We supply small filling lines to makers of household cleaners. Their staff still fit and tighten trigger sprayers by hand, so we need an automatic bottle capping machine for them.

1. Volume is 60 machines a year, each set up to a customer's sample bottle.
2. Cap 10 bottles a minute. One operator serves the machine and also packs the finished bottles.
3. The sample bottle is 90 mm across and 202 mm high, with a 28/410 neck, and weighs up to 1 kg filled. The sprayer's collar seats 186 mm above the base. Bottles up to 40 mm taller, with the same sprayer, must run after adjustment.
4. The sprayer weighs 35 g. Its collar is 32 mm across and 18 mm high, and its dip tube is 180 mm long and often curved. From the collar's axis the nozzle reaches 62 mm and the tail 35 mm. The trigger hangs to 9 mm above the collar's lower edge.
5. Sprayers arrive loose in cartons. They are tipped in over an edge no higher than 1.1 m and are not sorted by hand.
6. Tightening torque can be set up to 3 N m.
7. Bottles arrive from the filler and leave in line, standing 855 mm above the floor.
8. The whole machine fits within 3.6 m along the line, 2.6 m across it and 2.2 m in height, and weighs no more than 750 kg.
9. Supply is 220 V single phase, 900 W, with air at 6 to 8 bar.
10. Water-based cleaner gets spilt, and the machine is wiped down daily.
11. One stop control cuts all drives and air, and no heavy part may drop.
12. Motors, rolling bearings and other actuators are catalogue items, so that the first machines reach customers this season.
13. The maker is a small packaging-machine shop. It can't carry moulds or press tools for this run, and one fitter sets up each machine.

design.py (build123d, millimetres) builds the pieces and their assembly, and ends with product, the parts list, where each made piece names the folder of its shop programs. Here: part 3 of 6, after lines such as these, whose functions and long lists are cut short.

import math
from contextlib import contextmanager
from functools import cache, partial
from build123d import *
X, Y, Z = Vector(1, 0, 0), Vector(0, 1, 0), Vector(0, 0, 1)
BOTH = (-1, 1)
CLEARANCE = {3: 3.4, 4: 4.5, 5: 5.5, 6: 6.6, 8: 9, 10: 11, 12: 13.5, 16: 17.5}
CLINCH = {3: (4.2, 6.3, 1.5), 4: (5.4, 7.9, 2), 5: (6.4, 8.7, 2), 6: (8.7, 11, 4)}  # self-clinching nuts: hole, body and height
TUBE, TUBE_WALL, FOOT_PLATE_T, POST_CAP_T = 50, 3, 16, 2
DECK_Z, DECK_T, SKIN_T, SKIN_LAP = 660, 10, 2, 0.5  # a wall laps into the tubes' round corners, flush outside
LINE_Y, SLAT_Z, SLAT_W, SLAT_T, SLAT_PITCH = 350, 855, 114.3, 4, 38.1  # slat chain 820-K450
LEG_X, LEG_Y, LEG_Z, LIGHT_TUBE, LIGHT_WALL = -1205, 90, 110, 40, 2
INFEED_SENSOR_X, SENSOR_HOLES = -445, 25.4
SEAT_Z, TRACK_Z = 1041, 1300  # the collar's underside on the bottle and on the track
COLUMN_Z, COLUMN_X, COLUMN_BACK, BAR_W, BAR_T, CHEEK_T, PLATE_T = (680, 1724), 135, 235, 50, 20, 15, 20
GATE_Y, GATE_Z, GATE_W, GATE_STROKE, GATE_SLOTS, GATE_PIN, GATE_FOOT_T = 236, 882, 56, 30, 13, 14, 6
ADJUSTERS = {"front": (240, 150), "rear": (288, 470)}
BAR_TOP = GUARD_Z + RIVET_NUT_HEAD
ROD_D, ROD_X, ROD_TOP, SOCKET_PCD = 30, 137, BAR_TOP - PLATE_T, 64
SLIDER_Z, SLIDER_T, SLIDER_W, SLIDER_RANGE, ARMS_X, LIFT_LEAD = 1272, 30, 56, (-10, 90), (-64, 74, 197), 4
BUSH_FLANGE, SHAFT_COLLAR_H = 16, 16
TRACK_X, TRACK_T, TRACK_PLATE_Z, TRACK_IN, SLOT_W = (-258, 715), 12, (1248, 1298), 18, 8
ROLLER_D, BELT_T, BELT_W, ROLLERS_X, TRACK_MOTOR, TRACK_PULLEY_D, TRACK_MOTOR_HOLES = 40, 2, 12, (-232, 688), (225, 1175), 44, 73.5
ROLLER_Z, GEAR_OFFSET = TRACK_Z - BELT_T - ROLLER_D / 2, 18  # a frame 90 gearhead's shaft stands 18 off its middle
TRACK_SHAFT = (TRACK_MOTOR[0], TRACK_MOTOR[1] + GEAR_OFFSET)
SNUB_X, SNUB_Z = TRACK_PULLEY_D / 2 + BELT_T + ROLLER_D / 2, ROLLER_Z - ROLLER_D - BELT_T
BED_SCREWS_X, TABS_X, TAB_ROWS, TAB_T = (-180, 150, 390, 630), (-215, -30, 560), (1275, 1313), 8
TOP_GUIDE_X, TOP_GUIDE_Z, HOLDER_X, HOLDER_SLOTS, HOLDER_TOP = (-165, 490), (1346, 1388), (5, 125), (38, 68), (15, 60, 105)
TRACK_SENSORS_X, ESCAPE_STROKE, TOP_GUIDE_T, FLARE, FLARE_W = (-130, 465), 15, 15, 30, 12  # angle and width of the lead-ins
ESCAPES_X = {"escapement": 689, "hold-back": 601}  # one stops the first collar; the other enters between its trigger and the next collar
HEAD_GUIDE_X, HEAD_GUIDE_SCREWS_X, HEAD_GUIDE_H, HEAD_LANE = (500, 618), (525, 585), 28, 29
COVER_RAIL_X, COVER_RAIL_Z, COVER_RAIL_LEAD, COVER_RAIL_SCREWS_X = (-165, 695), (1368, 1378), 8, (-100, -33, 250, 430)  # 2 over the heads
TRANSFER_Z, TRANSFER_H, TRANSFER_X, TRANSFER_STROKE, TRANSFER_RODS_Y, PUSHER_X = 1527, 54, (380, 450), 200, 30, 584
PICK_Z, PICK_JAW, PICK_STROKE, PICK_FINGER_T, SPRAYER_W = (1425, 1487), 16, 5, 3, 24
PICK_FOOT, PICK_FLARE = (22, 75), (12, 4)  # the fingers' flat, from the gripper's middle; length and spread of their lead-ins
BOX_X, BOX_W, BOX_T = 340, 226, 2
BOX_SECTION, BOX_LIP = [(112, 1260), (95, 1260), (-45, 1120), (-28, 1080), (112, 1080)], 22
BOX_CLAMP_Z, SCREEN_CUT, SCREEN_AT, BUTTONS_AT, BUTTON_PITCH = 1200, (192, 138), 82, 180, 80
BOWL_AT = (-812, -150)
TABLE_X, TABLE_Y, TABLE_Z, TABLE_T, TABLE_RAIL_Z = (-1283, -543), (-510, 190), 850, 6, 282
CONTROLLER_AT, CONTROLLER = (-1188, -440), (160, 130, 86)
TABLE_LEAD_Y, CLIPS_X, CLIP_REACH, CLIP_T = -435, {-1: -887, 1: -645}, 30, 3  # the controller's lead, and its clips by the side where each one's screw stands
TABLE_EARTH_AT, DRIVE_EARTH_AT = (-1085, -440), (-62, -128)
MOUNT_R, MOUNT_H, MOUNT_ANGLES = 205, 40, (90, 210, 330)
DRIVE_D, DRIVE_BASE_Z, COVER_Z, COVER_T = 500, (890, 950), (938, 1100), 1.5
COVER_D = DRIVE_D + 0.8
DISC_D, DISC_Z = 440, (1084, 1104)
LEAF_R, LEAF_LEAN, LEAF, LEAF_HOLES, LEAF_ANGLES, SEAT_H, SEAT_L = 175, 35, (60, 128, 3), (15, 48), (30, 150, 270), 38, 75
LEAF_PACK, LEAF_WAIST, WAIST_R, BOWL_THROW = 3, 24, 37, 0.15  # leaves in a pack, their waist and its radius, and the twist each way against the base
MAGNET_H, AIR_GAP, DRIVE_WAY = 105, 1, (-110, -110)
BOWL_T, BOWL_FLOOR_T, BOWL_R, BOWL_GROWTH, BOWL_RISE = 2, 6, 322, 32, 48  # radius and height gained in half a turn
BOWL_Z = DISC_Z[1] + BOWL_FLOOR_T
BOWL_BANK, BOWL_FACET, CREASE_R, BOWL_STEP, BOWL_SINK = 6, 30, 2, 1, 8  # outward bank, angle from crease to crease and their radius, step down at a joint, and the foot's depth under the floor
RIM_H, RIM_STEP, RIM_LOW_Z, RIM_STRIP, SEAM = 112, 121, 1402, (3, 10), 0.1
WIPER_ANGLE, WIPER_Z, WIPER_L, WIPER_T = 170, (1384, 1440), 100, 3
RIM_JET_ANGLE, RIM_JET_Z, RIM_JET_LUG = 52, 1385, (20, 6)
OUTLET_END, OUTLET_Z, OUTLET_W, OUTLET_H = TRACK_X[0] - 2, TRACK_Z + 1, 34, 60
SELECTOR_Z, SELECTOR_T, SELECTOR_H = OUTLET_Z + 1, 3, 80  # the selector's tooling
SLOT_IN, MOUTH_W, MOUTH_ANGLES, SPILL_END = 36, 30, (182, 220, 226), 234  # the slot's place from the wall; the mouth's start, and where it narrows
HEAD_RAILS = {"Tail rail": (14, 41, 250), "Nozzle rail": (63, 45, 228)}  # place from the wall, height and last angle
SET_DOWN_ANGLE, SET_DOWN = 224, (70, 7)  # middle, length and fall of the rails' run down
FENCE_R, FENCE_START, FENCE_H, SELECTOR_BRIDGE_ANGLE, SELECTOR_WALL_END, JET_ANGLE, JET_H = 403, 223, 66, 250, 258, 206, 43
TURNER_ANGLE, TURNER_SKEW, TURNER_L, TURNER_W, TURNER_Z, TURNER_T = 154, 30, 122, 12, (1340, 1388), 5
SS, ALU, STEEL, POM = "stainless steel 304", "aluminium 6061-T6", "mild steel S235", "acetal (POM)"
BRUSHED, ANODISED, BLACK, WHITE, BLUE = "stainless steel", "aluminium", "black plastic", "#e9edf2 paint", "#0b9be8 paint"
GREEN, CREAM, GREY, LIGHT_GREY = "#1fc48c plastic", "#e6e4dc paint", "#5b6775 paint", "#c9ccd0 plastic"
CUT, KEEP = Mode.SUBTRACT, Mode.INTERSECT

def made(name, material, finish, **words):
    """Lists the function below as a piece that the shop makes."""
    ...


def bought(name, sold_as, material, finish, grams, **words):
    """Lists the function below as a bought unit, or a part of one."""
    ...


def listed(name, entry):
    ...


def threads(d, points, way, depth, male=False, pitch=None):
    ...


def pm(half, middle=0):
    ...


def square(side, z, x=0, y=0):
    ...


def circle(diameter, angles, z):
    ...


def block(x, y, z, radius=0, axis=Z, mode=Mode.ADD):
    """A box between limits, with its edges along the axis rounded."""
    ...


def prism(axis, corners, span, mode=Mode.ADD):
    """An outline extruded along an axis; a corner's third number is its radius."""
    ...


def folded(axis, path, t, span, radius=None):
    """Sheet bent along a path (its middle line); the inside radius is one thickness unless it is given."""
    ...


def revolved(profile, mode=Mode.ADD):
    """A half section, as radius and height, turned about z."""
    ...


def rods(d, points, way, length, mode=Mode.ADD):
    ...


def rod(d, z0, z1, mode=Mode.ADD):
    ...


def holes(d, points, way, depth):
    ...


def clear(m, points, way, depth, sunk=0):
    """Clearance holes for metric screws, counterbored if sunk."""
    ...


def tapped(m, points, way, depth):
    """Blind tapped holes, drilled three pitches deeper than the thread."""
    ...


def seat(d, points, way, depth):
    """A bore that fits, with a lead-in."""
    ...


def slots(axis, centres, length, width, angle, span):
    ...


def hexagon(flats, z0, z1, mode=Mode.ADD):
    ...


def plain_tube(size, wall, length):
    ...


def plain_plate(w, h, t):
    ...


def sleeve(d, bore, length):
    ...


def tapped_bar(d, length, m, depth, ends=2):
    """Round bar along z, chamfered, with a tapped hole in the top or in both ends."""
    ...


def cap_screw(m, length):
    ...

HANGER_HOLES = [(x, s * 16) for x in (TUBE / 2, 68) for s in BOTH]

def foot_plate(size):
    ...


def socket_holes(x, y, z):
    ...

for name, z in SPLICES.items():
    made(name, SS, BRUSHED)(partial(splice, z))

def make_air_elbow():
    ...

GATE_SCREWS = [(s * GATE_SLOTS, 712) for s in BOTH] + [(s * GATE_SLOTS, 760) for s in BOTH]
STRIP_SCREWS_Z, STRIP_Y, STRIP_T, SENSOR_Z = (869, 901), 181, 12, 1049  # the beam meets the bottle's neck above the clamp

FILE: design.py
@made("Gate plate", ALU, ANODISED)
def make_gate_plate():
    with BuildPart() as part:
        block(pm(GATE_W / 2), (GATE_Y, GATE_Y + 12), (700, 910))
        holes(22, [(0, GATE_Y, GATE_Z)], Y, 12)
        holes(6, [(x, GATE_Y, z) for x, z in GATE_SCREWS], Y, 12)
        tapped(5, [(-GATE_W / 2, GATE_Y + 6, z) for z in STRIP_SCREWS_Z], X, 10)
    return part.part


@made("Gate pin", POM, "white plastic")
def make_gate_pin():
    """Its cone fits the gap between two bottles that touch."""
    with BuildPart() as part:
        r = GATE_PIN / 2
        revolved([(0, 0), (r - 0.5, 0), (r, 0.5), (r, 28), (3, 39), (2, 40), (0, 40)])
        tapped(8, [(0, 0, 0)], Z, 20)
    return part.part


@made("Sensor strip", ALU, ANODISED)
def make_sensor_strip():
    """In the lower pair of holes the sensor looks under a raised clamp."""
    y0, y1 = pm(9, STRIP_Y)
    with BuildPart() as part:
        prism(X, [(GATE_Y + 14, 860, 2), (GATE_Y + 14, 922, 2), (y1, 950, 8), (y1, SENSOR_Z + 24, 2), (y0, SENSOR_Z + 24, 2), (y0, 935, 8), (GATE_Y - 3, 903, 8), (GATE_Y - 3, 860, 2)], (-STRIP_T, 0))
        clear(5, [(0, GATE_Y + 6, z) for z in STRIP_SCREWS_Z], -X, STRIP_T)
        holes(3, [(0, STRIP_Y, SENSOR_Z + (0.5 - k) * SENSOR_HOLES) for k in range(4)], -X, STRIP_T)
    return part.part

# ---------------------------------------------------------------- Height adjusters: x and y are counted from the lead screw

SLIDER_TOP, SLIDER_LOW = SLIDER_Z + SLIDER_T / 2, SLIDER_Z - SLIDER_T / 2
LIFT_NUT_HOLES = [(s * 18, 0, 0) for s in BOTH]


@made("Rod socket", ALU, ANODISED)
def make_rod_socket():
    with BuildPart() as part:
        revolved([(15, 0), (39.5, 0), (40, 0.5), (40, 11.5), (39.5, 12), (24, 12), (24, 44), (23, 45), (15.5, 45), (15, 44.5)])
        clear(6, socket_holes(0, 0, 12), -Z, 12)
        holes(8, [(24, 0, 30)], -X, 12)
    return part.part


@made("Column rod", SS, "chrome")
def make_column_rod():
    return tapped_bar(ROD_D - 0.04, ROD_TOP - DECK_Z, 8, 18, 1)


@bought("Shaft collar", "adjusting collar 30 x 45 x 16, tapped M8", "stainless steel", "stainless steel", 108, threads=threads(8, [(0, -22.5, SHAFT_COLLAR_H / 2)], Y, 8))
def make_shaft_collar():
    with BuildPart() as part:
        add(sleeve(45, ROD_D, SHAFT_COLLAR_H))
        holes(8, [(0, -22.5, SHAFT_COLLAR_H / 2)], Y, 10)
    return part.part


def slider(side):
    """Its arms reach toward the track, which lies on the other side."""
    with BuildPart() as part:
        block((-ROD_X - 32, ARMS_X[-1] + 25), pm(SLIDER_W / 2), (SLIDER_LOW, SLIDER_TOP))
        seat(38, [(s * ROD_X, 0, SLIDER_TOP) for s in BOTH], -Z, SLIDER_T)
        holes(5, [(s * ROD_X, side * SLIDER_W / 2, SLIDER_Z) for s in BOTH], -Y * side, 11)
        seat(24, [(0, 0, SLIDER_LOW)], Z, SLIDER_T)
        tapped(5, [(x, y, SLIDER_LOW) for x, y, _ in LIFT_NUT_HOLES], Z, 11)
        clear(8, [(x, side * SLIDER_W / 2, SLIDER_Z) for x in ARMS_X], -Y * side, SLIDER_W, 12)
    return part.part


@made("Front slider", ALU, ANODISED)
def make_front_slider():
    return slider(-1)


@made("Rear slider", ALU, ANODISED)
def make_rear_slider():
    return slider(1)


@made("Slider bush", POM, "white plastic")
def make_slider_bush():
    """A set screw in its groove keeps it in when the plastic has crept."""
    with BuildPart() as part:
        revolved([(15.03, -SLIDER_T), (18.5, -SLIDER_T), (19.03, 1 - SLIDER_T), (19.03, -18), (17.5, -18), (17.5, -12), (19.03, -12), (19.03, 0), (25, 0), (25, BUSH_FLANGE - 1), (24, BUSH_FLANGE), (15.53, BUSH_FLANGE), (15.03, BUSH_FLANGE - 0.5)])
    return part.part


LEAD_SCREW, WHEEL_HUB_Z = "trapezoidal lead screw Tr16 x 4, 520 long, end machined, with bronze flange nut", BAR_TOP + 2


@bought("Lead screw", LEAD_SCREW, "steel C45", "grey steel", 700)
def make_lead_screw():
    with BuildPart() as part:
        rod(16, SLIDER_LOW - 28, ROD_TOP - 0.2)
        rod(12, ROD_TOP - 0.2, WHEEL_HUB_Z + 40)
        block((5, 7), pm(6), (WHEEL_HUB_Z + 12, WHEEL_HUB_Z + 32), mode=CUT)
    return part.part


@bought("Lead nut", LEAD_SCREW, "phosphor bronze", "bronze", 120)
def make_lead_nut():
    with BuildPart() as part:
        revolved([(8.05, -6), (24, -6), (24, 0), (11.99, 0), (11.99, 26), (8.05, 26)])
        clear(5, LIFT_NUT_HOLES, -Z, 6)
    return part.part


@bought("Screw bush", "sintered flanged bush 12 x 16 x 22, flange 24 x 2", "sintered bronze", "bronze", 18)
def make_screw_bush():
    with BuildPart() as part:
        revolved([(6.02, -PLATE_T), (8.02, -PLATE_T), (8.02, 0), (12, 0), (12, 2), (6.02, 2)])
    return part.part


@bought("Handwheel", "ripple handwheel 115, bakelite, bore 12, with turning handle", "bakelite", BLACK, 260, threads=threads(6, [(14, 0, 22)], -X, 8))
def make_handwheel():
    with BuildPart() as part:
        revolved([(6, 0), (10, 0), (10, 14), (14, 16), (14, 27), (40, 32), (55, 32), (57.5, 36), (57.5, 52), (54, 56), (44, 56), (40, 48), (0, 48), (0, 41), (6, 41)])
        holes(22, circle(126, range(15, 360, 30), 28), Z, 30)
        rods(19, [(0, 46, 55)], Z, 64)
        holes(6, [(14, 0, 22)], -X, 9)
    return part.part


def head_bar(x):
    with BuildPart() as part:
        block((TUBE - x, ROD_X + 30), pm(30), (ROD_TOP, BAR_TOP))
        clear(8, [(s * ROD_X, 0, BAR_TOP) for s in BOTH], -Z, PLATE_T)
        seat(16, [(0, 0, BAR_TOP)], -Z, PLATE_T)
        tapped(6, [(hx - x, hy, BAR_TOP) for hx, hy in HANGER_HOLES[2:]], -Z, 12)
    return part.part


@made("Front head bar", ALU, ANODISED)
def make_front_head_bar():
    return head_bar(ADJUSTERS["front"][0])


@made("Rear head bar", ALU, ANODISED)
def make_rear_head_bar():
    return head_bar(ADJUSTERS["rear"][0])


@made("Bar hanger", ALU, ANODISED)
def make_bar_hanger():
    with BuildPart() as part:
        block((10, 88), pm(30), (0, 15))
        clear(6, [(x, y, 15) for x, y in HANGER_HOLES], -Z, 15)
    return part.part


# ---------------------------------------------------------------- Cap track: y is counted from the slot's middle

TRACK_OUT = TRACK_IN + TRACK_T
SIDES = {"front": -1, "rear": 1}
ARM_L = {name: abs(y - LINE_Y) - SLIDER_W / 2 - TRACK_OUT for name, (_, y) in ADJUSTERS.items()}
ROLLERS = [(x, ROLLER_Z) for x in ROLLERS_X] + [(TRACK_MOTOR[0] + s * SNUB_X, SNUB_Z) for s in BOTH]
BED_Z, HOLDER_ROWS, TOP_GUIDE_MID = TRACK_PLATE_Z[1] - 5, (1258, 1280), sum(TOP_GUIDE_Z) / 2
COLLAR_GUIDE_TOP, COVER_RAIL_MID = TRACK_PLATE_Z[1] + 30, sum(COVER_RAIL_Z) / 2
MOTOR_SCREWS = [(TRACK_MOTOR[0] + x, TRACK_MOTOR[1] + z) for x, z, _ in square(TRACK_MOTOR_HOLES, 0)]


def track_arm(length):
    with BuildPart() as part:
        block(pm(10), (0, length), pm(SLIDER_T / 2))
        tapped(8, [(0, 0, 0)], Y, 18)
        tapped(6, [(0, length, 0)], -Y, 12)
    return part.part


@made("Front track arm", ALU, ANODISED)
def make_front_track_arm():
    return track_arm(ARM_L["front"])


@made("Rear track arm", ALU, ANODISED)
def make_rear_track_arm():
    return track_arm(ARM_L["rear"])


def track_plate_holes(name):
    side = SIDES[name]
    at = lambda points: [(x, side * TRACK_IN, z) for x, z in points]
    clear(6, at((ADJUSTERS[name][0] + x, SLIDER_Z) for x in ARMS_X), Y * side, TRACK_T, 6.5)
    clear(4, at((x, BED_Z) for x in BED_SCREWS_X), Y * side, TRACK_T)
    holes(5, at([(x, TAB_ROWS[0]) for x in TABS_X] + [(x, HOLDER_ROWS[0]) for x in HOLDER_SLOTS]), Y * side, TRACK_T)


@made("Front track plate", ALU, ANODISED)
def make_front_track_plate():
    (x0, x1), (z0, z1), (x, z) = TRACK_X, TRACK_PLATE_Z, TRACK_MOTOR
    with BuildPart() as part:
        prism(Y, [(x0, z0), (x - 62, z0, 8), (x - 62, z - 52, 8), (x + 62, z - 52, 8), (x + 62, z0, 8), (x1, z0, 24), (x1, z1), (x0, z1)], (-TRACK_OUT, -TRACK_IN))
        track_plate_holes("front")
        for d, points in ((8, ROLLERS), (6, MOTOR_SCREWS), (35, [TRACK_SHAFT])):
            holes(d, [(x, -TRACK_IN, z) for x, z in points], -Y, TRACK_T)
    return part.part


@made("Rear track plate", ALU, ANODISED)
def make_rear_track_plate():
    with BuildPart() as part:
        block(TRACK_X, (TRACK_IN, TRACK_OUT), TRACK_PLATE_Z)
        track_plate_holes("rear")
    return part.part


def track_rail(x, high):
    """It lies against a track plate at y = 0."""
    with BuildPart() as part:
        block(x, (0, TRACK_IN - SLOT_W / 2), (-5, high))
        holes(4, [(x, 0, 0) for x in BED_SCREWS_X], Y, TRACK_IN - SLOT_W / 2)
    return part.part


@made("Belt bed", POM, "white plastic")
def make_belt_bed():
    return track_rail((ROLLERS_X[0] + 24, ROLLERS_X[1] - 24), 5)


@made("Slide rail", POM, "white plastic")
def make_slide_rail():
    """The rear half of each collar slides on it."""
    with BuildPart() as part:
        block(TRACK_X, (SLOT_W / 2, TRACK_IN), (BED_Z - 5, TRACK_Z))
        holes(4, [(x, TRACK_IN, BED_Z) for x in BED_SCREWS_X], -Y, TRACK_IN - SLOT_W / 2)
    return part.part


@made("Collar guide", ALU, ANODISED)
def make_collar_guide():
    with BuildPart() as part:
        block(TRACK_X, pm(TRACK_T / 2), (TRACK_PLATE_Z[1], COLLAR_GUIDE_TOP))
        holes(5, [(x, -TRACK_T / 2, TAB_ROWS[1]) for x in TABS_X], Y, TRACK_T)
        holes(16, [(x, -TRACK_T / 2, TAB_ROWS[1]) for x in ESCAPES_X.values()], Y, TRACK_T)
        tapped(4, [(x, 0, COLLAR_GUIDE_TOP) for x in HEAD_GUIDE_SCREWS_X], -Z, 9)
    return part.part


def tab(top):
    with BuildPart() as part:
        block(pm(9), pm(TAB_T / 2), (TAB_ROWS[0] - 12, top), 3, Y)
        clear(5, [(0, -TAB_T / 2, z) for z in TAB_ROWS], Y, TAB_T)
    return part.part


@made("Track tab", ALU, ANODISED)
def make_track_tab():
    return tab(TAB_ROWS[1] + 14)


@made("Tall tab", ALU, ANODISED)
def make_tall_tab():
    return tab(1408)


@made("Guide holder", ALU, ANODISED)
def make_guide_holder():
    (x0, x1), (z0, z1) = HOLDER_X, TOP_GUIDE_Z
    with BuildPart() as part:
        prism(Y, [(x0 + 8, 1211, 3), (x0 + 88, 1211, 3), (x0 + 88, z0 - 10, 8), (x1, z0), (x1, z1), (x0 - 8, z1), (x0 - 8, z0), (x0 + 8, z0 - 10, 8)], pm(TAB_T / 2))
        slots(Y, [(x, 1255) for x in HOLDER_SLOTS], 66, 6, 90, pm(TAB_T / 2))
        clear(5, [(x, -TAB_T / 2, TOP_GUIDE_MID) for x in HOLDER_TOP], Y, TAB_T)
    return part.part


FLARE_L = FLARE_W / math.tan(math.radians(FLARE))


def top_guide(side):
    """The pair keeps the sprayers' heads in line, and its mouth takes them at any angle that the collar guides allow; the sensors look through it."""
    (x0, x1), t = TOP_GUIDE_X, TOP_GUIDE_T / 2
    with BuildPart() as part:
        prism(Z, [(x0, side * t), (x1, side * t), (x1, -side * t), (x0 + FLARE_L, -side * t), (x0, side * (FLARE_W - t))], TOP_GUIDE_Z)
        holes(5, [(x, -t, TOP_GUIDE_MID) for x in HOLDER_TOP], Y, TOP_GUIDE_T)
        holes(12, [(x, -t, TOP_GUIDE_MID - 8) for x in TRACK_SENSORS_X], Y, TOP_GUIDE_T)
        if side < 0:
            clear(4, [(x, -t, COVER_RAIL_MID) for x in COVER_RAIL_SCREWS_X], Y, TOP_GUIDE_T)
    return part.part


made("Top guide", ALU, ANODISED)(partial(top_guide, 1))
made("Front top guide", ALU, ANODISED)(partial(top_guide, -1))


@made("Cover rail", ALU, ANODISED)
def make_cover_rail():
    """It keeps the queue from tipping; its narrow end reaches between the pick fingers."""
    (x0, x1), (z0, z1), front = COVER_RAIL_X, COVER_RAIL_Z, TOP_GUIDE_T - TRACK_OUT
    with BuildPart() as part:
        prism(Z, [(x0, front), (TOP_GUIDE_X[1], front), (TOP_GUIDE_X[1] + 30, -5), (x1, -5), (x1, 5), (x0, 5)], COVER_RAIL_Z)
        prism(Y, [(x0, z0), (x0 + COVER_RAIL_LEAD / math.tan(math.radians(FLARE)), z0), (x0, z0 + COVER_RAIL_LEAD)], (front, 5), CUT)
        tapped(4, [(x, front, COVER_RAIL_MID) for x in COVER_RAIL_SCREWS_X], Y, 12)
    return part.part


@made("Head guide", POM, "white plastic")
def make_head_guide():
    """It carries the lane on from the top guides to the pick fingers; the other is the same piece turned over."""
    (x0, x1), lane = HEAD_GUIDE_X, HEAD_LANE / 2
    with BuildPart() as part:
        prism(Z, [(x0, lane + 4), (x0 + 16, lane), (x1, lane), (x1, TRACK_OUT), (x0, TRACK_OUT)], pm(HEAD_GUIDE_H / 2))
        clear(4, [(x, TRACK_IN + TRACK_T / 2, -HEAD_GUIDE_H / 2) for x in HEAD_GUIDE_SCREWS_X], Z, HEAD_GUIDE_H)
    return part.part


ROLLER = "crowned stud idler roller 40 x 13, sealed ball bearing, stud M8"


@bought("Roller stud", ROLLER, "steel", "bright steel", 20, threads=threads(8, [(0, 0, 0)], -Z, 11, True))
def make_roller_stud():
    with BuildPart() as part:
        revolved([(0, -11), (4, -11), (4, 0), (8, 0), (8, 1), (6, 1), (6, 12), (8, 12), (8, 14), (0, 14)])
    return part.part

@bought("Roller", ROLLER, "aluminium", "aluminium", 45)
def make_roller():
    with BuildPart() as part:
        revolved([(6.03, 1.05), (ROLLER_D / 2 - 0.2, 1.05), (ROLLER_D / 2, 5), (ROLLER_D / 2, 11), (ROLLER_D / 2 - 0.2, 14), (8.2, 14), (8.2, 11.95), (6.03, 11.95)])
    return part.part


@bought("Cap belt", "elastic endless polyurethane flat belt 12 x 2, 1985 long, runs at 6% stretch", "rubber", "#e8e8e0 rubber", 60, flexible=True)
def make_cap_belt():
    """Round both end rollers, and down between the snub rollers to the motor's pulley. It slips at about 50 N, which is its only guard."""
    def loop(grow, mode):
        r, snub, pulley, (x, z) = ROLLER_D / 2 + grow, ROLLER_D / 2 + BELT_T - grow, TRACK_PULLEY_D / 2 + grow, TRACK_SHAFT
        x0, x1, z0, z1, low = ROLLERS_X[0] - r, ROLLERS_X[1] + r, ROLLER_Z - r, ROLLER_Z + r, z - pulley
        r, pulley_r = r - 0.01, pulley - 0.01
        prism(Y, [(x0, z0, r), (x - pulley, z0, snub), (x - pulley, low, pulley_r), (x + pulley, low, pulley_r), (x + pulley, z0, snub), (x1, z0, r), (x1, z1, r), (x0, z1, r)], (-SLOT_W / 2 - BELT_W, -SLOT_W / 2), mode)

    with BuildPart() as part:
        loop(BELT_T, Mode.ADD)
        loop(0, CUT)
    return part.part


TRACK_DRIVE = "induction gear motor 40 W 220 V, frame 90, 30:1, 45 rpm, 6 N m"


@bought("Track motor", TRACK_DRIVE, "aluminium", "#6f7072 paint", 3300)
def make_track_motor():
    with BuildPart() as part:
        block(pm(45), pm(45), (0, 50), 6)
        rod(90, 50, 147)
        fillet(part.edges().group_by(Axis.Z)[-1], 8)
        clear(6, square(TRACK_MOTOR_HOLES, 0), Z, 50)
        revolved([(24, 147), (24, 145), (28, 145), (28, 147)], CUT)
        holes(5, circle(68, range(0, 360, 30), 147), -Z, 3)
        rods(34, [(0, GEAR_OFFSET, 0)], -Z, 4)
        holes(12.1, [(0, GEAR_OFFSET, -4)], Z, 34)
        block(pm(18), (-54, -40), (80, 120), 3)
    return part.part


@bought("Track motor shaft", TRACK_DRIVE, "steel", "bright steel", 50)
def make_track_motor_shaft():
    with BuildPart() as part:
        rod(12, -26, 29.9)
        block((5, 7), pm(6), (-26, -10), mode=CUT)
    return part.part


@made("Track pulley", ALU, ANODISED)
def make_track_pulley():
    r = TRACK_PULLEY_D / 2
    with BuildPart() as part:
        revolved([(6, 0), (r - 0.7, 0), (r - 0.2, 0.5), (r, 4), (r, 10), (r - 0.2, 12.5), (r - 0.7, 13), (6.5, 13), (6, 12.5)])
        holes(5, [(r, 0, 6.5)], -X, r - 4)
    return part.part


PIN_CYLINDER = "pin air cylinder 10 x 15, threaded body M16 x 1.5, spring return, 47 N at 6 bar"


@bought("Escapement cylinder", PIN_CYLINDER, "brass", "chrome", 45, threads=threads(16, [(0, 0, 0)], Z, 12, True, 1.5))
def make_escapement_cylinder():
    with BuildPart() as part:
        rod(16, -26, 12)
        hexagon(19, -5, 0)
        rods(10, [(0, 0, -26)], -Z, 16)
        rod(10, -24, -1, CUT)
        rod(5.05, -1, 12, CUT)
    return part.part


@bought("Escapement pin", PIN_CYLINDER, "stainless steel", "chrome", 8)
def make_escapement_pin():
    with BuildPart() as part:
        rod(9.9, -24, -1 - ESCAPE_STROKE)
        rod(5, -20, 13)
    return part.part


# ---------------------------------------------------------------- Transfer: y is counted from the track, z from the cylinder

BEAM_BORES = [(x + ROD_X, y - LINE_Y) for x, y in ADJUSTERS.values()]
TRANSFER_ROD_L = PUSHER_X - TRANSFER_X[0] + TRANSFER_STROKE + 12
PICK_X = PUSHER_X + 12 + 14
PICK_SCREWS = [(s * 16, PICK_Z[0] + 40 - TRANSFER_Z) for s in BOTH]


@made("Transfer beam", ALU, ANODISED)
def make_transfer_beam():
    (xf, yf), (xr, yr), (x0, x1), h = *BEAM_BORES, TRANSFER_X, TRANSFER_H / 2
    with BuildPart() as part:
        prism(Z, [(xf - 27, yf - 27, 3), (xf + 27, yf - 27, 3), (xf + 27, -50, 12), (x1, -50, 3), (x1, yr + 27, 3), (xr - 27, yr + 27, 3), (xr - 27, 50, 12), (x0, 50, 3), (x0, yf + 27, 12), (xf - 27, yf + 27, 3)], pm(h))
        seat(ROD_D, [(x, y, h) for x, y in BEAM_BORES], -Z, TRANSFER_H)
        seat(21, [(x1, s * TRANSFER_RODS_Y, 0) for s in BOTH], -X, 57)
        holes(14, [(x1, s * TRANSFER_RODS_Y, 0) for s in (-1, 0, 1)], -X, x1 - x0)
        tapped(22, [(x0, 0, 0)], X, 22)
        for (x, y), s in zip(BEAM_BORES, BOTH):
            holes(8, [(x, y + s * 27, t * 13) for t in BOTH], -Y * s, 14)
    return part.part


bought("Ball bush", "linear ball bush 12 x 21 x 57, long, 657 N", "bearing steel", "bright steel", 80)(partial(sleeve, 20.96, 12.02, 57))


@made("Transfer rod", "hardened shaft steel", "chrome")
def make_transfer_rod():
    return tapped_bar(12, TRANSFER_ROD_L, 6, 14, 1)


@made("Push rod", SS, "chrome")
def make_push_rod():
    length = PUSHER_X - TRANSFER_X[0] - 24
    with BuildPart() as part:
        add(tapped_bar(13, length, 6, 14, 1))
        tapped(8, [(0, 0, 0)], Z, 21)
    return part.part


@made("Pusher plate", ALU, ANODISED)
def make_pusher_plate():
    with BuildPart() as part:
        block((0, 12), pm(45), (PICK_Z[0] + 10 - TRANSFER_Z, 18))
        clear(6, [(12, s * TRANSFER_RODS_Y, 0) for s in (-1, 0, 1)], -X, 12, 6.5)
        holes(5, [(12, y, z) for y, z in PICK_SCREWS], -X, 12)
    return part.part


PICK_GRIPPER, PICK_JAW_SCREWS = "parallel gripper cylinder, air, bore 20, stroke 5 a jaw, 42 N", (-8, -18)


def pick_jaw_section(play, y, mode):
    half = [(6 + play, -24), (6 + play, 3 - play), (9 + play, 3 - play), (9 + play, 7 + play)]
    prism(Y, half + [(-x, z) for x, z in half[::-1]], y, mode)


@bought("Pick gripper", PICK_GRIPPER, "aluminium", "aluminium", 200)
def make_pick_gripper():
    with BuildPart() as part:
        block(pm(14), pm(25), (0, PICK_Z[1] - PICK_Z[0]), 2)
        for s in BOTH:
            pick_jaw_section(0.05, sorted((s * (PICK_JAW - 8 - PICK_STROKE), s * PICK_JAW)), CUT)
        clear(5, [(14, y, 40) for y, _ in PICK_SCREWS], -X, 28, 6)
        rods(10, [(0, -25, z) for z in (20, 50)], -Y, 14)
    return part.part


@bought("Pick jaw", PICK_GRIPPER, "steel", "bright steel", 20, threads=threads(4, [(0, PICK_JAW, z) for z in PICK_JAW_SCREWS], -Y, 8))
def make_pick_jaw():
    with BuildPart() as part:
        pick_jaw_section(0, (PICK_JAW - 8, PICK_JAW), Mode.ADD)
        holes(4, [(0, PICK_JAW, z) for z in PICK_JAW_SCREWS], -Y, 8)
    return part.part


def pick_finger(mirrored):
    """Its foot covers the first sprayer's head alone, and is flared at both ends; it grips 1 mm before the jaw's stroke ends."""
    low, high = (TRACK_Z + z - PICK_Z[0] for z in (44, 66))
    (x0, x1), (lead, spread), y = PICK_FOOT, PICK_FLARE, PICK_JAW + PICK_FINGER_T / 2
    with BuildPart() as part:
        folded(Z, [(x0 - lead, y + spread), (x0, y), (x1, y), (x1 + lead, y + spread)], PICK_FINGER_T, (low, high))
        prism(Y, [(12, -2, 2), (-12, -2, 2), (-12, -30, 5), (x0 + 3, high + 5, 2), (x0 + 3, low), (x0 + 17, low), (x0 + 17, high + 13, 5), (12, -24, 8)], (PICK_JAW, PICK_JAW + PICK_FINGER_T))
        clear(4, [(0, PICK_JAW, z) for z in PICK_JAW_SCREWS], Y, PICK_FINGER_T)
        if mirrored:
            mirror(about=Plane.YZ, mode=Mode.REPLACE)
    return part.part


made("Pick finger", SS, BRUSHED)(partial(pick_finger, False))
made("Front pick finger", SS, BRUSHED)(partial(pick_finger, True))


# ---------------------------------------------------------------- Screen box: x is counted from its middle

FACE_TOP, FACE_LOW = (Vector(0, *p) for p in BOX_SECTION[1:3])
FACE = Plane(FACE_TOP, x_dir=X, z_dir=X.cross(FACE_TOP - FACE_LOW))
BUTTONS = [(s * BUTTON_PITCH, -BUTTONS_AT, 0) for s in (-1, 0, 1)]
BOX_BACK, BOX_ROD_X = BOX_SECTION[0][0] + BOX_T / 2, BEAM_BORES[0][0] - BOX_X
BOX_SCREWS = [(BOX_ROD_X + s * 21, BOX_CLAMP_Z) for s in BOTH]
BOX_HOLE = (-50, 1122)
BOX_Z = (BOX_SECTION[-1][1], BOX_SECTION[0][1])
BOX_SEAM = (BOX_SECTION[-2][0] + BOX_LIP, BOX_Z[0])
LIP_SCREWS = [(s * 95, z) for s in BOTH for z in (BOX_Z[0] + 14, BOX_Z[1] - 14)]
SCREEN_CLAMPS = [(s * (SCREEN_CUT[0] / 2 - 8), t * 40) for s in BOTH for t in BOTH]


@made("Screen box", SS, BRUSHED)
def make_screen_box():
    with BuildPart() as part:
        folded(X, [(BOX_SECTION[0][0], BOX_Z[1] - BOX_LIP), *BOX_SECTION[:-1], BOX_SEAM], BOX_T, pm(BOX_W / 2))
        holes(CLINCH[4][0], [(x, BOX_BACK, z) for x, z in LIP_SCREWS[1::2]], -Y, BOX_T)
        with BuildSketch(FACE):
            with Locations((0, -SCREEN_AT)):
                RectangleRounded(*SCREEN_CUT, 1)
            with Locations(*BUTTONS):
                Circle(22.5 / 2)
        extrude(amount=BOX_T, both=True, mode=CUT)
    return part.part


@made("Box floor", SS, BRUSHED)
def make_box_floor():
    with BuildPart() as part:
        folded(X, [BOX_SEAM, BOX_SECTION[-1], (BOX_SECTION[-1][0], BOX_Z[0] + BOX_LIP)], BOX_T, pm(BOX_W / 2))
        holes(CLINCH[4][0], [(x, BOX_BACK, z) for x, z in LIP_SCREWS[::2]], -Y, BOX_T)
    return part.part


@made("Box cheek", SS, BRUSHED)
def make_box_cheek():
    with BuildPart() as part:
        prism(X, [(y, z, 1.5 * BOX_T) for y, z in BOX_SECTION], pm(BOX_T / 2))
    return part.part


@made("Box back", SS, BRUSHED)
def make_box_back():
    with BuildPart() as part:
        block(pm(BOX_W / 2 + BOX_T), (BOX_BACK, BOX_BACK + 3), BOX_Z, 2, Y)
        clear(4, [(x, BOX_BACK, z) for x, z in LIP_SCREWS], Y, 4)
        clear(6, [(x, BOX_BACK, z) for x, z in BOX_SCREWS], Y, 4)
        holes(30, [(BOX_HOLE[0], BOX_BACK, BOX_HOLE[1])], Y, 4)
    return part.part


@made("Box clamp", ALU, ANODISED)
def make_box_clamp():
    front = BOX_BACK + 3 - ADJUSTERS["front"][1]
    with BuildPart() as part:
        block(pm(30), (front, 27), pm(20))
        seat(ROD_D, [(0, 0, 20)], -Z, 40)
        tapped(6, [(x - BOX_ROD_X, front, 0) for x, _ in BOX_SCREWS], Y, 12)
        holes(8, [(0, 27, s * 9) for s in BOTH], -Y, 14)
    return part.part


SCREEN = "touch screen 7 inch, 24 V 0.3 A, cut-out 192 x 138"


@bought("Touch screen", SCREEN, "PC-ABS V0", "#dfe1e6 plastic", 480, threads=threads(4, [(x, y, -22) for x, y in SCREEN_CLAMPS], Z, 8))
def make_touch_screen():
    with BuildPart() as part:
        block(pm(102), pm(75), (0, 5), 4)
        block(pm(SCREEN_CUT[0] / 2), pm(SCREEN_CUT[1] / 2), (-22, 0), 1)
        block(pm(80), pm(50), (3, 5), mode=CUT)
        holes(4, [(x, y, -22) for x, y in SCREEN_CLAMPS], Z, 8)
    return part.part


@bought("Screen clamp", "panel clamp for a touch screen", "zinc steel", "zinc steel", 7)
def make_screen_clamp():
    """Screwed to the screen's back, it bears on the inside of the box."""
    with BuildPart() as part:
        prism(Y, [(-6, -24), (12, -24, 2), (12, -BOX_T), (10, -BOX_T), (10, -22), (-6, -22)], pm(6))
        clear(4, [(0, 0, -24)], Z, 2)
    return part.part


bought("Screen glass", SCREEN, "glass", "#9fabbd plastic", 80)(partial(plain_plate, 157, 97, 1.5))


def panel_button(head):
    with BuildPart() as part:
        revolved([(0, -34), (11.25, -34), (11.25, 0), (14.5, 0), (14.5, 6), *head])
    return part.part


bought("Start button", "lit push button 22 mm, green, 24 V, with clamp ring", "PA6", "#3be08a plastic", 35)(partial(panel_button, [(11, 7), (11, 11), (0, 12)]))
bought("Stop button", "emergency stop button 22 mm, two NC contacts, twist release, with clamp ring", "PA6", "#ee3a30 plastic", 50)(partial(panel_button, [(8, 7), (8, 14), (16, 14), (16, 22), (10, 26), (0, 27)]))


@bought("Selector", "selector switch 22 mm, two places, with clamp ring", "PA6", BLACK, 40)
def make_selector():
    with BuildPart() as part:
        add(panel_button([(12, 7), (12, 10), (0, 10)]))
        block(pm(3.5), pm(12), (10, 24), 2)
    return part.part


# ---------------------------------------------------------------- Bowl stand

TABLE_W, TABLE_D = TABLE_X[1] - TABLE_X[0], TABLE_Y[1] - TABLE_Y[0]
CONTROLLER_SCREWS = [(s * (CONTROLLER[0] / 2 + 7), t * 45) for s in BOTH for t in BOTH]


@made("Table leg", STEEL, WHITE)
def make_table_leg():
    return plain_tube(LIGHT_TUBE, 3, TABLE_Z - TABLE_T - LEG_Z - FOOT_PLATE_T)


@made("Table long rail", STEEL, WHITE)
def make_table_long_rail():
    return plain_tube(LIGHT_TUBE, 3, TABLE_W - 2 * LIGHT_TUBE)


@made("Table short rail", STEEL, WHITE)
def make_table_short_rail():
    return plain_tube(LIGHT_TUBE, 3, TABLE_D - 2 * LIGHT_TUBE)


@made("Table foot plate", STEEL, WHITE)
def make_table_foot_plate():
    return foot_plate(LIGHT_TUBE)


def clip_screws(z):
    return [(x, TABLE_LEAD_Y + side * CLIP_REACH, z) for side, x in CLIPS_X.items()]


@bought("Cable clip", "screw-down clip for 9 mm cable", "PA6", BLACK, 5)
def make_cable_clip():
    with BuildPart() as part:
        rod(40, 0, CLIP_T)
        block(pm(8), (0, CLIP_REACH), (0, CLIP_T))
        rods(14, [(-8, CLIP_REACH, 7)], X, 16)
        holes(9, [(-8, CLIP_REACH, 7)], X, 16)
        clear(6, [(0, 0, 0)], Z, CLIP_T)
    return part.part


@made("Table top", STEEL, WHITE)
def make_table_top():
    with BuildPart() as part:
        block(TABLE_X, TABLE_Y, (-TABLE_T, 0), 4)
        holes(10, [(BOWL_AT[0] + x, BOWL_AT[1] + y, 0) for x, y, _ in circle(2 * MOUNT_R, MOUNT_ANGLES, 0)], -Z, TABLE_T)
        holes(4, [(CONTROLLER_AT[0] + x, CONTROLLER_AT[1] + y, 0) for x, y in CONTROLLER_SCREWS], -Z, TABLE_T)
        holes(5, [(*TABLE_EARTH_AT, 0)], -Z, TABLE_T)
        holes(6, clip_screws(0), -Z, TABLE_T)
    return part.part


FEEDER_CONTROL = "vibratory feeder controller 220 V 5 A, 40 to 400 Hz"


@bought("Bowl controller", FEEDER_CONTROL, "aluminium", "black paint", 1100)
def make_bowl_controller():
    w, d, h = CONTROLLER
    with BuildPart() as part:
        block(pm(w / 2), pm(d / 2), (0, h - 3), 4, X)
        block(pm(w / 2 + 13), pm(55), (0, 2))
        clear(4, [(x, y, 0) for x, y in CONTROLLER_SCREWS], Z, 2)
        for s in BOTH:
            for z in range(10, 76, 9):
                block(pm(w / 2), pm(3, s * d / 2), (z, z + 4), mode=CUT)
        rods(18, [(w / 2, y, 40) for y in (-20, 20)], X, 22)
    return part.part


@bought("Controller panel", FEEDER_CONTROL, "ABS", "#c5cfd4 plastic", 90)
def make_controller_panel():
    w, d, h = CONTROLLER
    with BuildPart() as part:
        block(pm(w / 2), pm(d / 2 - 3), (h - 3, h), 3)
        block((-60, 10), (5, 40), (h - 1, h), 2, mode=CUT)
        rods(14, [(x, -25, h) for x in (-50, -20, 10, 40)], Z, 1)
    return part.part


# ---------------------------------------------------------------- Bowl drive: x and y are counted from its axis; inside the cover

LEAF_MID_Z = (DRIVE_BASE_Z[1] + DISC_Z[0]) / 2
LEAN = math.tan(math.radians(LEAF_LEAN))
PACK_FACE = LEAF_PACK * LEAF[2] / 2
SEAT_FACE = (LEAF_MID_Z - DRIVE_BASE_Z[1]) * LEAN - PACK_FACE / math.cos(math.radians(LEAF_LEAN))
SEAT_BOLTS = [(s * 18, SEAT_FACE - SEAT_L + 15) for s in BOTH]
COVER_SCREWS_Z, COVER_ANGLES = DRIVE_BASE_Z[1] - 6, (60, 150, 240, 330)
MAGNET_HOLES, ARMATURE_HOLES = [(s * 62, t * 30) for s in BOTH for t in BOTH], [(s * 40, 0) for s in BOTH]
BOWL_BOLTS = [(x, y) for x, y, _ in circle(400, MOUNT_ANGLES, 0)]  # with the centre bolt they hold four times the 570 N m that shakes the bowl
LEAF_PLANE = Plane((0, 0, LEAF_MID_Z - DRIVE_BASE_Z[1]), x_dir=-X, z_dir=(0, 1, LEAN))


def station_points(points, z):
    """Points of one spring station, repeated round the drive."""
    return [tuple(Vector(LEAF_R - x, -y, z).rotate(Axis.Z, a)) for a in LEAF_ANGLES for x, y in points]


@bought("Rubber mount", "rubber buffer mount 75 x 40 M10, stud and tapped hole", "rubber NR", "black rubber", 330, threads=threads(10, [(0, 0, 0)], -Z, 12, True) + threads(10, [(0, 0, MOUNT_H)], -Z, 12))
def make_rubber_mount():
    with BuildPart() as part:
        rod(75, 0, MOUNT_H)
        rod(10, -12, 0)
        rod(10, MOUNT_H - 12, MOUNT_H, CUT)
    return part.part


@made("Drive base", STEEL, GREY)
def make_drive_base():
    z0, z1 = DRIVE_BASE_Z
    with BuildPart() as part:
        rod(DRIVE_D, z0, z1)
        clear(10, circle(2 * MOUNT_R, MOUNT_ANGLES, z1), -Z, z1 - z0)
        tapped(10, station_points(SEAT_BOLTS, z1), -Z, 16)
        tapped(8, [(x, y, z1) for x, y in MAGNET_HOLES], -Z, 14)
        holes(20, [(*DRIVE_WAY, z0)], Z, z1 - z0)
        tapped(5, [(*DRIVE_EARTH_AT, z1)], -Z, 11)
        for p in circle(DRIVE_D, COVER_ANGLES, COVER_SCREWS_Z):
            tapped(5, [p], -Vector(p[0], p[1]).normalized(), 10)
    return part.part


@made("Spring seat", STEEL, GREY)
def make_spring_seat():
    """Its face leans with the springs; the upper seats are the same piece turned over."""
    with BuildPart() as part:
        prism(X, [(SEAT_FACE - SEAT_L, 0), (SEAT_FACE, 0), (SEAT_FACE - SEAT_H * LEAN, SEAT_H), (SEAT_FACE - SEAT_L, SEAT_H)], pm(LEAF[0] / 2))
        clear(10, [(x, y, SEAT_H) for x, y in SEAT_BOLTS], -Z, SEAT_H)
        tapped(10, [LEAF_PLANE.from_local_coords((s * LEAF_HOLES[0], -LEAF_HOLES[1], -PACK_FACE)) for s in BOTH], -LEAF_PLANE.z_dir, 19)
    return part.part


@made("Leaf spring", "spring steel", "blackened steel")
def make_leaf_spring():
    """Nine of them tune bowl and base to 56 Hz; the waist gives edgewise as the bowl twists."""
    w, h, t = LEAF
    with BuildPart() as part:
        block(pm(w / 2), pm(h / 2), (0, t), 3)
        holes(2 * WAIST_R, [(s * (LEAF_WAIST / 2 + WAIST_R), 0, 0) for s in BOTH], Z, t)
        clear(10, [(s * LEAF_HOLES[0], k * LEAF_HOLES[1], 0) for s in BOTH for k in BOTH], Z, t)
    return part.part


@made("Spring clamp", STEEL, "zinc steel")
def make_spring_clamp():
    with BuildPart() as part:
        block(pm(LEAF[0] / 2), pm(15), (0, 8), 2)
        clear(10, [(s * LEAF_HOLES[0], 0, 0) for s in BOTH], Z, 8)
    return part.part


# The clamps' screws are of grade 12.9, tightened to 65 N m
listed("Cap screw M10x30", {"bought": "ISO4762 M10x30", "finish": "blackened steel"})(partial(cap_screw, 10, 30))
VIBRATOR = "vibrator electromagnet with armature, 220 V 50 Hz, 400 VA, 1400 N"


@bought("Magnet", VIBRATOR, "electrical steel", "#30343a paint", 7500)
def make_magnet():
    with BuildPart() as part:
        block(pm(75), pm(42), (0, 10), 5)
        block(pm(52), pm(22), (10, MAGNET_H))
        block(pm(38), pm(44), (35, MAGNET_H - 8), 10)
        for s in BOTH:
            block(pm(9, s * 26), pm(22), (MAGNET_H - 8, MAGNET_H), mode=CUT)
        clear(8, [(x, y, 0) for x, y in MAGNET_HOLES], Z, 10)
    return part.part


ARMATURE_H = DISC_Z[0] - DRIVE_BASE_Z[1] - MAGNET_H - AIR_GAP


@bought("Armature", VIBRATOR, "electrical steel", "grey steel", 1000, threads=threads(8, [(x, y, 0) for x, y in ARMATURE_HOLES], -Z, 14))
def make_armature():
    with BuildPart() as part:
        block(pm(52), pm(22), (-ARMATURE_H, 0))
        holes(8, [(x, y, 0) for x, y in ARMATURE_HOLES], -Z, 14)
    return part.part


@made("Top disc", ALU, ANODISED)
def make_top_disc():
    z0, z1 = DISC_Z
    with BuildPart() as part:
        rod(DISC_D, z0, z1)
        rod(16, z0, z1, CUT)
        holes(10, station_points([(x, -y) for x, y in SEAT_BOLTS], z0) + [(x, y, z0) for x, y in BOWL_BOLTS], Z, z1 - z0)
        clear(8, [(x, y, z1) for x, y in ARMATURE_HOLES], -Z, z1 - z0, 9)
    return part.part


@made("Drive cover", "steel DC01", CREAM)
def make_drive_cover():
    """Rolled, with a welded seam at the back."""
    r = COVER_D / 2
    with BuildPart() as part:
        revolved([(r, COVER_Z[0]), (r + COVER_T, COVER_Z[0]), (r + COVER_T, COVER_Z[1]), (r, COVER_Z[1])])
        for p in circle(DRIVE_D - 2, COVER_ANGLES, COVER_SCREWS_Z):
            clear(5, [p], Vector(p[0], p[1]).normalized(), 4)
    return part.part


# ---------------------------------------------------------------- Bowl: a spiral of half turns that climbs clockwise; even ones lie in front

def half_turn(k):
    """Centre in x, inside radius of the wall, and the side (-1 front, 1 back) of half turn k."""
    side = 1 if k % 2 else -1
    return side * BOWL_GROWTH / 2, BOWL_R + (k + 0.5) * BOWL_GROWTH, side


def facets(k):
    """The flats of ramp k. Light creases twist it into a helix, so that it climbs all the way and always falls toward its wall."""
    x, r, side = half_turn(k)
    rise, bank = BOWL_RISE + BOWL_STEP, math.tan(math.radians(BOWL_BANK))
    planes = []
    for angle in range(0, 181, BOWL_FACET):
        out = (X * -side).rotate(Axis.Z, -angle)
        onward = out.cross(Z) + Z * rise / (math.pi * r)
        planes.append(Plane(Vector(x, 0, BOWL_Z - BOWL_SINK + k * BOWL_RISE + rise * angle / 180) + out * r, x_dir=onward, z_dir=onward.cross(out - Z * bank)))
    return planes


def ramp_z(k, point):
    """The height of ramp k's top over a point."""
    return min(point.Z + (p.origin - point).dot(p.z_dir) / p.z_dir.Z for p in facets(k))


def under_ramp(k, above):
    """All that lies under a face so far above ramp k's top."""
    with BuildPart(mode=Mode.PRIVATE) as part:
        block(pm(600), pm(600), (BOWL_Z - 200, 1600))
        for plane in facets(k):
            split(bisect_by=plane.offset(above), keep=Keep.BOTTOM)
    return part.part


def sector(x, radii, angles, z):
    """Part of an upright ring; its angles run clockwise from +x."""
    with BuildSketch(Plane((x, 0, 0), x_dir=Vector(1, 0, 0).rotate(Axis.Z, -angles[1]), z_dir=Vector(0, -1, 0).rotate(Axis.Z, -angles[1]))) as sketch:
        Polygon((radii[0], z[0]), (radii[1], z[0]), (radii[1], z[1]), (radii[0], z[1]), align=None)
    revolve(sketch.sketch, Axis((x, 0, 0), Z), angles[1] - angles[0])


def half_angles(k):
    return (180.01, 359.99) if k % 2 else (0.01, 179.99)


def bowl_wall(k):
    """It stands on ramp k, or on the floor, and carries the inner edge of ramp k + 2."""
    x, r, _ = half_turn(k)
    with BuildPart() as part:
        sector(x, (r, r + BOWL_T), half_angles(k) if k > -2 else (24, 179.99), (BOWL_Z - 20 * (k >= 0), 1500))
        if k >= 0:
            add(under_ramp(k, SEAM), mode=CUT)
        add(under_ramp(k + 2, -BOWL_T - SEAM) if k < 3 else under_ramp(k, RIM_H + BOWL_SINK - 10 * (k == 3)), mode=KEEP)
        if k == 3:  # the selector lies on it here, and spills over it
            with BuildPart(mode=CUT):
                sector(x, (r - 1, r + 2 * BOWL_T), (179, SPILL_END), (SELECTOR_Z - SELECTOR_T - SEAM, 1500))
        if k == 4:  # the rim steps down where the tooling begins
            with BuildPart(mode=CUT):
                sector(x, (r - 1, r + 2 * BOWL_T), (RIM_STEP, 181), (RIM_LOW_Z, 1500))
    return part.part


def bowl_ramp(k):
    """Sheet with one crease between each flat and the next."""
    x, r, _ = half_turn(k)
    planes, (start, end) = facets(k), half_angles(k)
    edges = [start, *range(round(start) + BOWL_FACET, round(end), BOWL_FACET), end]
    with BuildPart() as part:
        for a, b, angles in zip(planes, planes[1:], zip(edges, edges[1:])):
            crease, half = a.intersect(b), math.radians(a.z_dir.get_angle(b.z_dir)) / 2
            middle = crease.position + crease.direction * (a.origin - crease.position).dot(crease.direction)
            fall, deep = r * math.tan(half), BOWL_T / math.cos(half)
            with BuildPart():
                with BuildSketch(Plane(middle, x_dir=(a.z_dir + b.z_dir).cross(crease.direction), z_dir=crease.direction)) as section:
                    Polygon((-r, -fall - deep), (0, -deep), (r, -fall - deep), (r, -fall), (0, 0), (-r, -fall), align=None)
                    for v, radius in ((0, CREASE_R + BOWL_T), (-deep, CREASE_R)):
                        fillet(section.vertices().sort_by_distance((0, v, 0))[0], radius)
                extrude(amount=r, both=True)
                with BuildPart(mode=KEEP):
                    sector(x, (r - 2 * BOWL_GROWTH, r + BOWL_T + 3), angles, (BOWL_Z - 50, 1450))
    return part.part


for k in range(-2, 5):
    made(f"Bowl wall {'ABCDEFG'[k + 2]}", SS, BLUE)(partial(bowl_wall, k))
for k in range(5):
    made(f"Bowl ramp {'ABCDE'[k]}", SS, BLUE)(partial(bowl_ramp, k))


FOOT_NOTCH = 105


@made("Bowl floor", SS, BLUE)
def make_bowl_floor():
    with BuildPart() as part:
        (front_x, front_r, _), (back_x, back_r, _) = half_turn(-2), half_turn(-1)
        with BuildSketch(Plane.XY.offset(DISC_Z[1])):
            with Locations((back_x, 0)):
                Circle(back_r + 6)
            Rectangle(4 * back_r, 2 * back_r, align=(Align.CENTER, Align.MAX), mode=CUT)
            with Locations((front_x, 0)):
                Circle(front_r + 6)
                Rectangle(front_r + 10, FOOT_NOTCH, align=(Align.MIN, Align.MAX), mode=CUT)  # the first ramp's foot lies beside the floor here
                Circle(front_r - 0.3)
            Circle(CLEARANCE[16] / 2, mode=CUT)
            with Locations(*BOWL_BOLTS):
                Circle(CLEARANCE[10] / 2, mode=CUT)
        extrude(amount=BOWL_FLOOR_T)
    return part.part


@made("Bowl washer", SS, BRUSHED)
def make_bowl_washer():
    return sleeve(100, CLEARANCE[16], 10)


def on_rim(angle, out, z):
    """A point so far outside the last wall's inner face."""
    x, r, _ = half_turn(4)
    return Vector(x, 0, z) + X.rotate(Axis.Z, -angle) * (r + out)


@made("Rim strip", SS, BRUSHED)
def make_rim_strip():
    """It stiffens the lowered rim, and is left bright."""
    (x, r, _), (t, h) = half_turn(4), RIM_STRIP
    with BuildPart() as part:
        sector(x, (r + BOWL_T, r + BOWL_T + t), (RIM_STEP, 180), (RIM_LOW_Z - h, RIM_LOW_Z))
    return part.part


@made("Wiper", SS, BLUE)
def make_wiper():
    """It stands aslant over the last ramp: one lying sprayer passes under it, and one that rides on another is swept off."""
    z0, z1 = WIPER_Z
    with BuildPart() as part:
        prism(Y, [(0, z0), (WIPER_L, z0, 3), (WIPER_L, z0 + 15, 3), (72, z1, 3), (0, RIM_LOW_Z + 6, 3)], pm(WIPER_T / 2))
        prism(Y, [(16, RIM_LOW_Z + 4, 2), (82, RIM_LOW_Z + 4, 2), (68, z1 - 12, 2)], pm(WIPER_T / 2), CUT)
    return part.part


@made("Jet lug", SS, BLUE)
def make_jet_lug():
    """Its jet blows along the last ramp and draws the sprayers apart."""
    side, t = RIM_JET_LUG
    with BuildPart() as part:
        block((0, side), pm(side / 2), (0, t))
        holes(5, [(side - 8, 0, 0)], Z, t)
    return part.part


@bought("Hose clip", "self-adhesive clip for 6 mm hose", "PA6", "white plastic", 1)
def make_hose_clip():
    with BuildPart() as part:
        block(pm(6), pm(5), (0, 9), 2, Y)
        holes(6, [(0, -5, 4.5)], Y, 10)
    return part.part


GUSSET_L, GUSSET_FALL = 58, 6


@made("Falling gusset", SS, BLUE)
def make_falling_gusset():
    """It stands against a wall at x = 0, under a ramp at z = 0."""
    with BuildPart() as part:
        prism(Y, [(0, 0), (GUSSET_L, -GUSSET_FALL), (GUSSET_L, -GUSSET_FALL - 4), (3, -84), (0, -84)], pm(BOWL_T / 2))
    return part.part


# The selector. The banked ramps lay most sprayers with the head's top to the wall and the tube inward; the tube finger swings the tube behind.
# One that then has its tail to the wall runs onto two rails, under its tail and its nozzle. Its tube drops through the slot's mouth, and the rails
# set it on its collar, nozzle inward; the fence holds the nozzle back until it trails. A tube that leads is blown off the tail rail into the mouth.
# One with its nozzle to the wall has its weight beyond the inner rail, and falls over the cut-down wall onto the ramp below.
SPILL_X, SPILL_R, _ = half_turn(3)
SLOT_Y = LINE_Y - BOWL_AT[1]
SELECTOR_R = SLOT_Y + SLOT_IN
SELECTOR_X = half_turn(4)[0] - half_turn(4)[1] + SELECTOR_R
OUTLET_X = (SELECTOR_X + SEAM, OUTLET_END - BOWL_AT[0])
STRUT_X = 250
BRIDGES_X = (OUTLET_X[0] + 40, STRUT_X + 12, OUTLET_X[1] - 130)
STAY_X, STAY_END, STAY_Z, STAY_W, STAY_T, BRACE_W = 400, SLOT_Y - OUTLET_W / 2 - 2 - SEAM, OUTLET_Z + 2, 25, 5, 20  # the outlet's stay and brace
BRACE_RUN = Vector(STAY_X - SPILL_X, STAY_END - STAY_W / 2)


def on_selector(angle, out, z=0):
    """A point so far outside the selector wall's inner face, and so far over the selector's ramp."""
    return Vector(SELECTOR_X, 0, SELECTOR_Z + z) + X.rotate(Axis.Z, -angle) * (SELECTOR_R + out)


@made("Tube finger", SS, BLUE)
def make_tube_finger():
    """Heads pass under its arm; its leg, 100 from the wall, catches only the tubes."""
    (foot, arm), end = TURNER_Z, TURNER_L + TURNER_W
    with BuildPart() as part:
        prism(Y, [(0, arm), (TURNER_L, arm, 5), (TURNER_L, foot, 3), (end, foot, 3), (end, RIM_LOW_Z, 8), (0, RIM_LOW_Z)], pm(TURNER_T / 2))
    return part.part


@made("Selector ramp", SS, BLUE)
def make_selector_ramp():
    """It lies level; the mouth is wide for the tube, but lets no collar through."""
    z, mouth, slot = (SELECTOR_Z - SELECTOR_T, SELECTOR_Z), MOUTH_W / 2, SLOT_W / 2 + 1
    start, wide, narrow = MOUTH_ANGLES
    throat = [on_selector(angle, out - SLOT_IN) for angle, out in ((wide, mouth), (narrow, slot), (narrow, -slot), (wide, -mouth))]
    with BuildPart() as part:
        sector(SELECTOR_X, (SPILL_R - 20, SELECTOR_R + 8), (180, 270), z)
        holes(2 * SPILL_R, [(SPILL_X, 0, z[0])], Z, SELECTOR_T)
        with BuildPart(mode=CUT):
            sector(SPILL_X, (SPILL_R - 5, SPILL_R + BOWL_T + SEAM), (SPILL_END - 0.1, 280), z)
            sector(SELECTOR_X, (SLOT_Y - mouth, SLOT_Y + mouth), (start, wide), z)
            prism(Z, [(p.X, p.Y) for p in throat], z)
            sector(SELECTOR_X, (SLOT_Y - slot, SLOT_Y + slot), (narrow, 271), z)
    return part.part


def head_rail(inside, high, end):
    """A rolled strip; it runs down gently, so that the sprayer lands square on its collar."""
    (run, fall), out, r = SET_DOWN, X.rotate(Axis.Z, -SET_DOWN_ANGLE), SELECTOR_R - inside
    with BuildPart() as part:
        sector(SELECTOR_X, (r - BOWL_T / 2, r + BOWL_T / 2), (180, end), (SELECTOR_Z, SELECTOR_Z + high))
        with BuildSketch(Plane((SELECTOR_X, 0, SELECTOR_Z + high), x_dir=out.cross(Z), z_dir=-out)):
            Polygon((-run / 2, 0), (run / 2, -fall), (r, -fall), (r, 0), align=None)
        extrude(amount=-SELECTOR_R, mode=CUT)
    return part.part


for name, sizes in HEAD_RAILS.items():
    made(name, SS, BRUSHED)(partial(head_rail, *sizes))


@made("Selector wall", SS, BLUE)
def make_selector_wall():
    """It runs with the bowl's twist, so that the tails stay against it."""
    with BuildPart() as part:
        sector(SELECTOR_X, (SELECTOR_R, SELECTOR_R + BOWL_T), (180, SELECTOR_WALL_END), (SELECTOR_Z, SELECTOR_Z + SELECTOR_H))
        holes(CLINCH[5][0], [on_selector(JET_ANGLE, BOWL_T + 1, JET_H)], -X.rotate(Axis.Z, -JET_ANGLE), BOWL_T + 2)
    return part.part


@made("Tail guide", SS, BLUE)
def make_tail_guide():
    """It closes in from the selector's wall to the outlet."""
    start = on_selector(SELECTOR_WALL_END + 0.035, BOWL_T / 2)
    with BuildPart() as part:
        folded(Z, [(start.X, start.Y), (SELECTOR_X - SEAM, SLOT_Y + OUTLET_W / 2 + BOWL_T / 2 - 0.5)], BOWL_T, (SELECTOR_Z, SELECTOR_Z + SELECTOR_H))
    return part.part


@made("Selector fence", SS, BLUE)
def make_selector_fence():
    """It starts 41 inside the slot, where it catches a nozzle (62) and would miss a tail (35), and closes in on the outlet."""
    with BuildPart() as part:
        sector(SELECTOR_X, (FENCE_R - BOWL_T, FENCE_R), (FENCE_START, 270), (SELECTOR_Z, SELECTOR_Z + FENCE_H))
    return part.part


@made("Selector bridge", SS, BLUE)
def make_selector_bridge():
    """It carries the selector's outer half across the slot, over the sprayers' heads; x is counted from the wall inside."""
    top = SELECTOR_H + 16
    with BuildPart() as part:
        prism(Y, [(0, 0), (15, 0), (15, SELECTOR_H, 10), (100, SELECTOR_H), (100, top, 8), (0, top, 8)], pm(2.5))
    return part.part


@bought("Jet throttle", "push-in elbow M5 for 6 mm hose, with needle throttle and lock nut", "brass", BLACK, 11, threads=threads(5, [(0, 0, 0)], -Z, 4, True))
def make_jet_throttle():
    with BuildPart() as part:
        add(make_air_elbow())
        rod(7, 18, 21)
        rod(5, 21, 28)
    return part.part


@made("Outlet rail", SS, BRUSHED)
def make_outlet_rail():
    """An angle: collars slide on its foot, which lies toward the slot at y = 0, and its upright keeps the heads in line."""
    with BuildPart() as part:
        folded(X, [(SLOT_W / 2 + 1, -1), (OUTLET_W / 2 + 1, -1), (OUTLET_W / 2 + 1, OUTLET_H)], 2, pm((OUTLET_X[1] - OUTLET_X[0]) / 2))
    return part.part


@made("Outlet bridge", SS, BRUSHED)
def make_outlet_bridge():
    y = OUTLET_W / 2 + 2 + SEAM
    with BuildPart() as part:
        prism(X, [(-y - 14, 0, 2), (-y, 0), (-y, 72, 4), (y, 72, 4), (y, 0), (y + 14, 0, 2), (y + 14, 88, 10), (-y - 14, 88, 10)], pm(2.5))
    return part.part


STRUT_FROM = math.sqrt((half_turn(3)[1] + BOWL_T) ** 2 - (STRUT_X - 2.5 - half_turn(3)[0]) ** 2) + 0.1


@made("Outlet strut", SS, BLUE)
def make_outlet_strut():
    y = SLOT_Y - OUTLET_W / 2 - 2 - SEAM
    with BuildPart() as part:
        prism(X, [(STRUT_FROM, OUTLET_H), (STRUT_FROM, -14), (y, 2), (y, OUTLET_H)], pm(2.5))
    return part.part


@made("Outlet stay", SS, BLUE)
def make_outlet_stay():
    """It lies level, and ties the outlet's end to the bowl's wall."""
    with BuildPart() as part:
        block(pm(STAY_W / 2, STAY_X), (0, STAY_END), (STAY_Z, STAY_Z + STAY_T))
        holes(2 * (SPILL_R + BOWL_T + SEAM), [(SPILL_X, 0, STAY_Z)], Z, STAY_T)
    return part.part


@made("Outlet brace", SS, BLUE)
def make_outlet_brace():
    """It rises from the floor's edge to the stay's outer end, so that the outlet lifts with the bowl."""
    foot, head, half = half_turn(-1)[1] + BOWL_T + SEAM, BRACE_RUN.length, BRACE_W / 2
    with BuildPart() as part:
        prism(Y, [(foot, BOWL_Z), (foot + half, BOWL_Z, 5), (head + half, STAY_Z - half, 5), (head + half, STAY_Z), (head - half, STAY_Z), (foot, BOWL_Z + BRACE_W)], pm(STAY_T / 2))
    return part.part
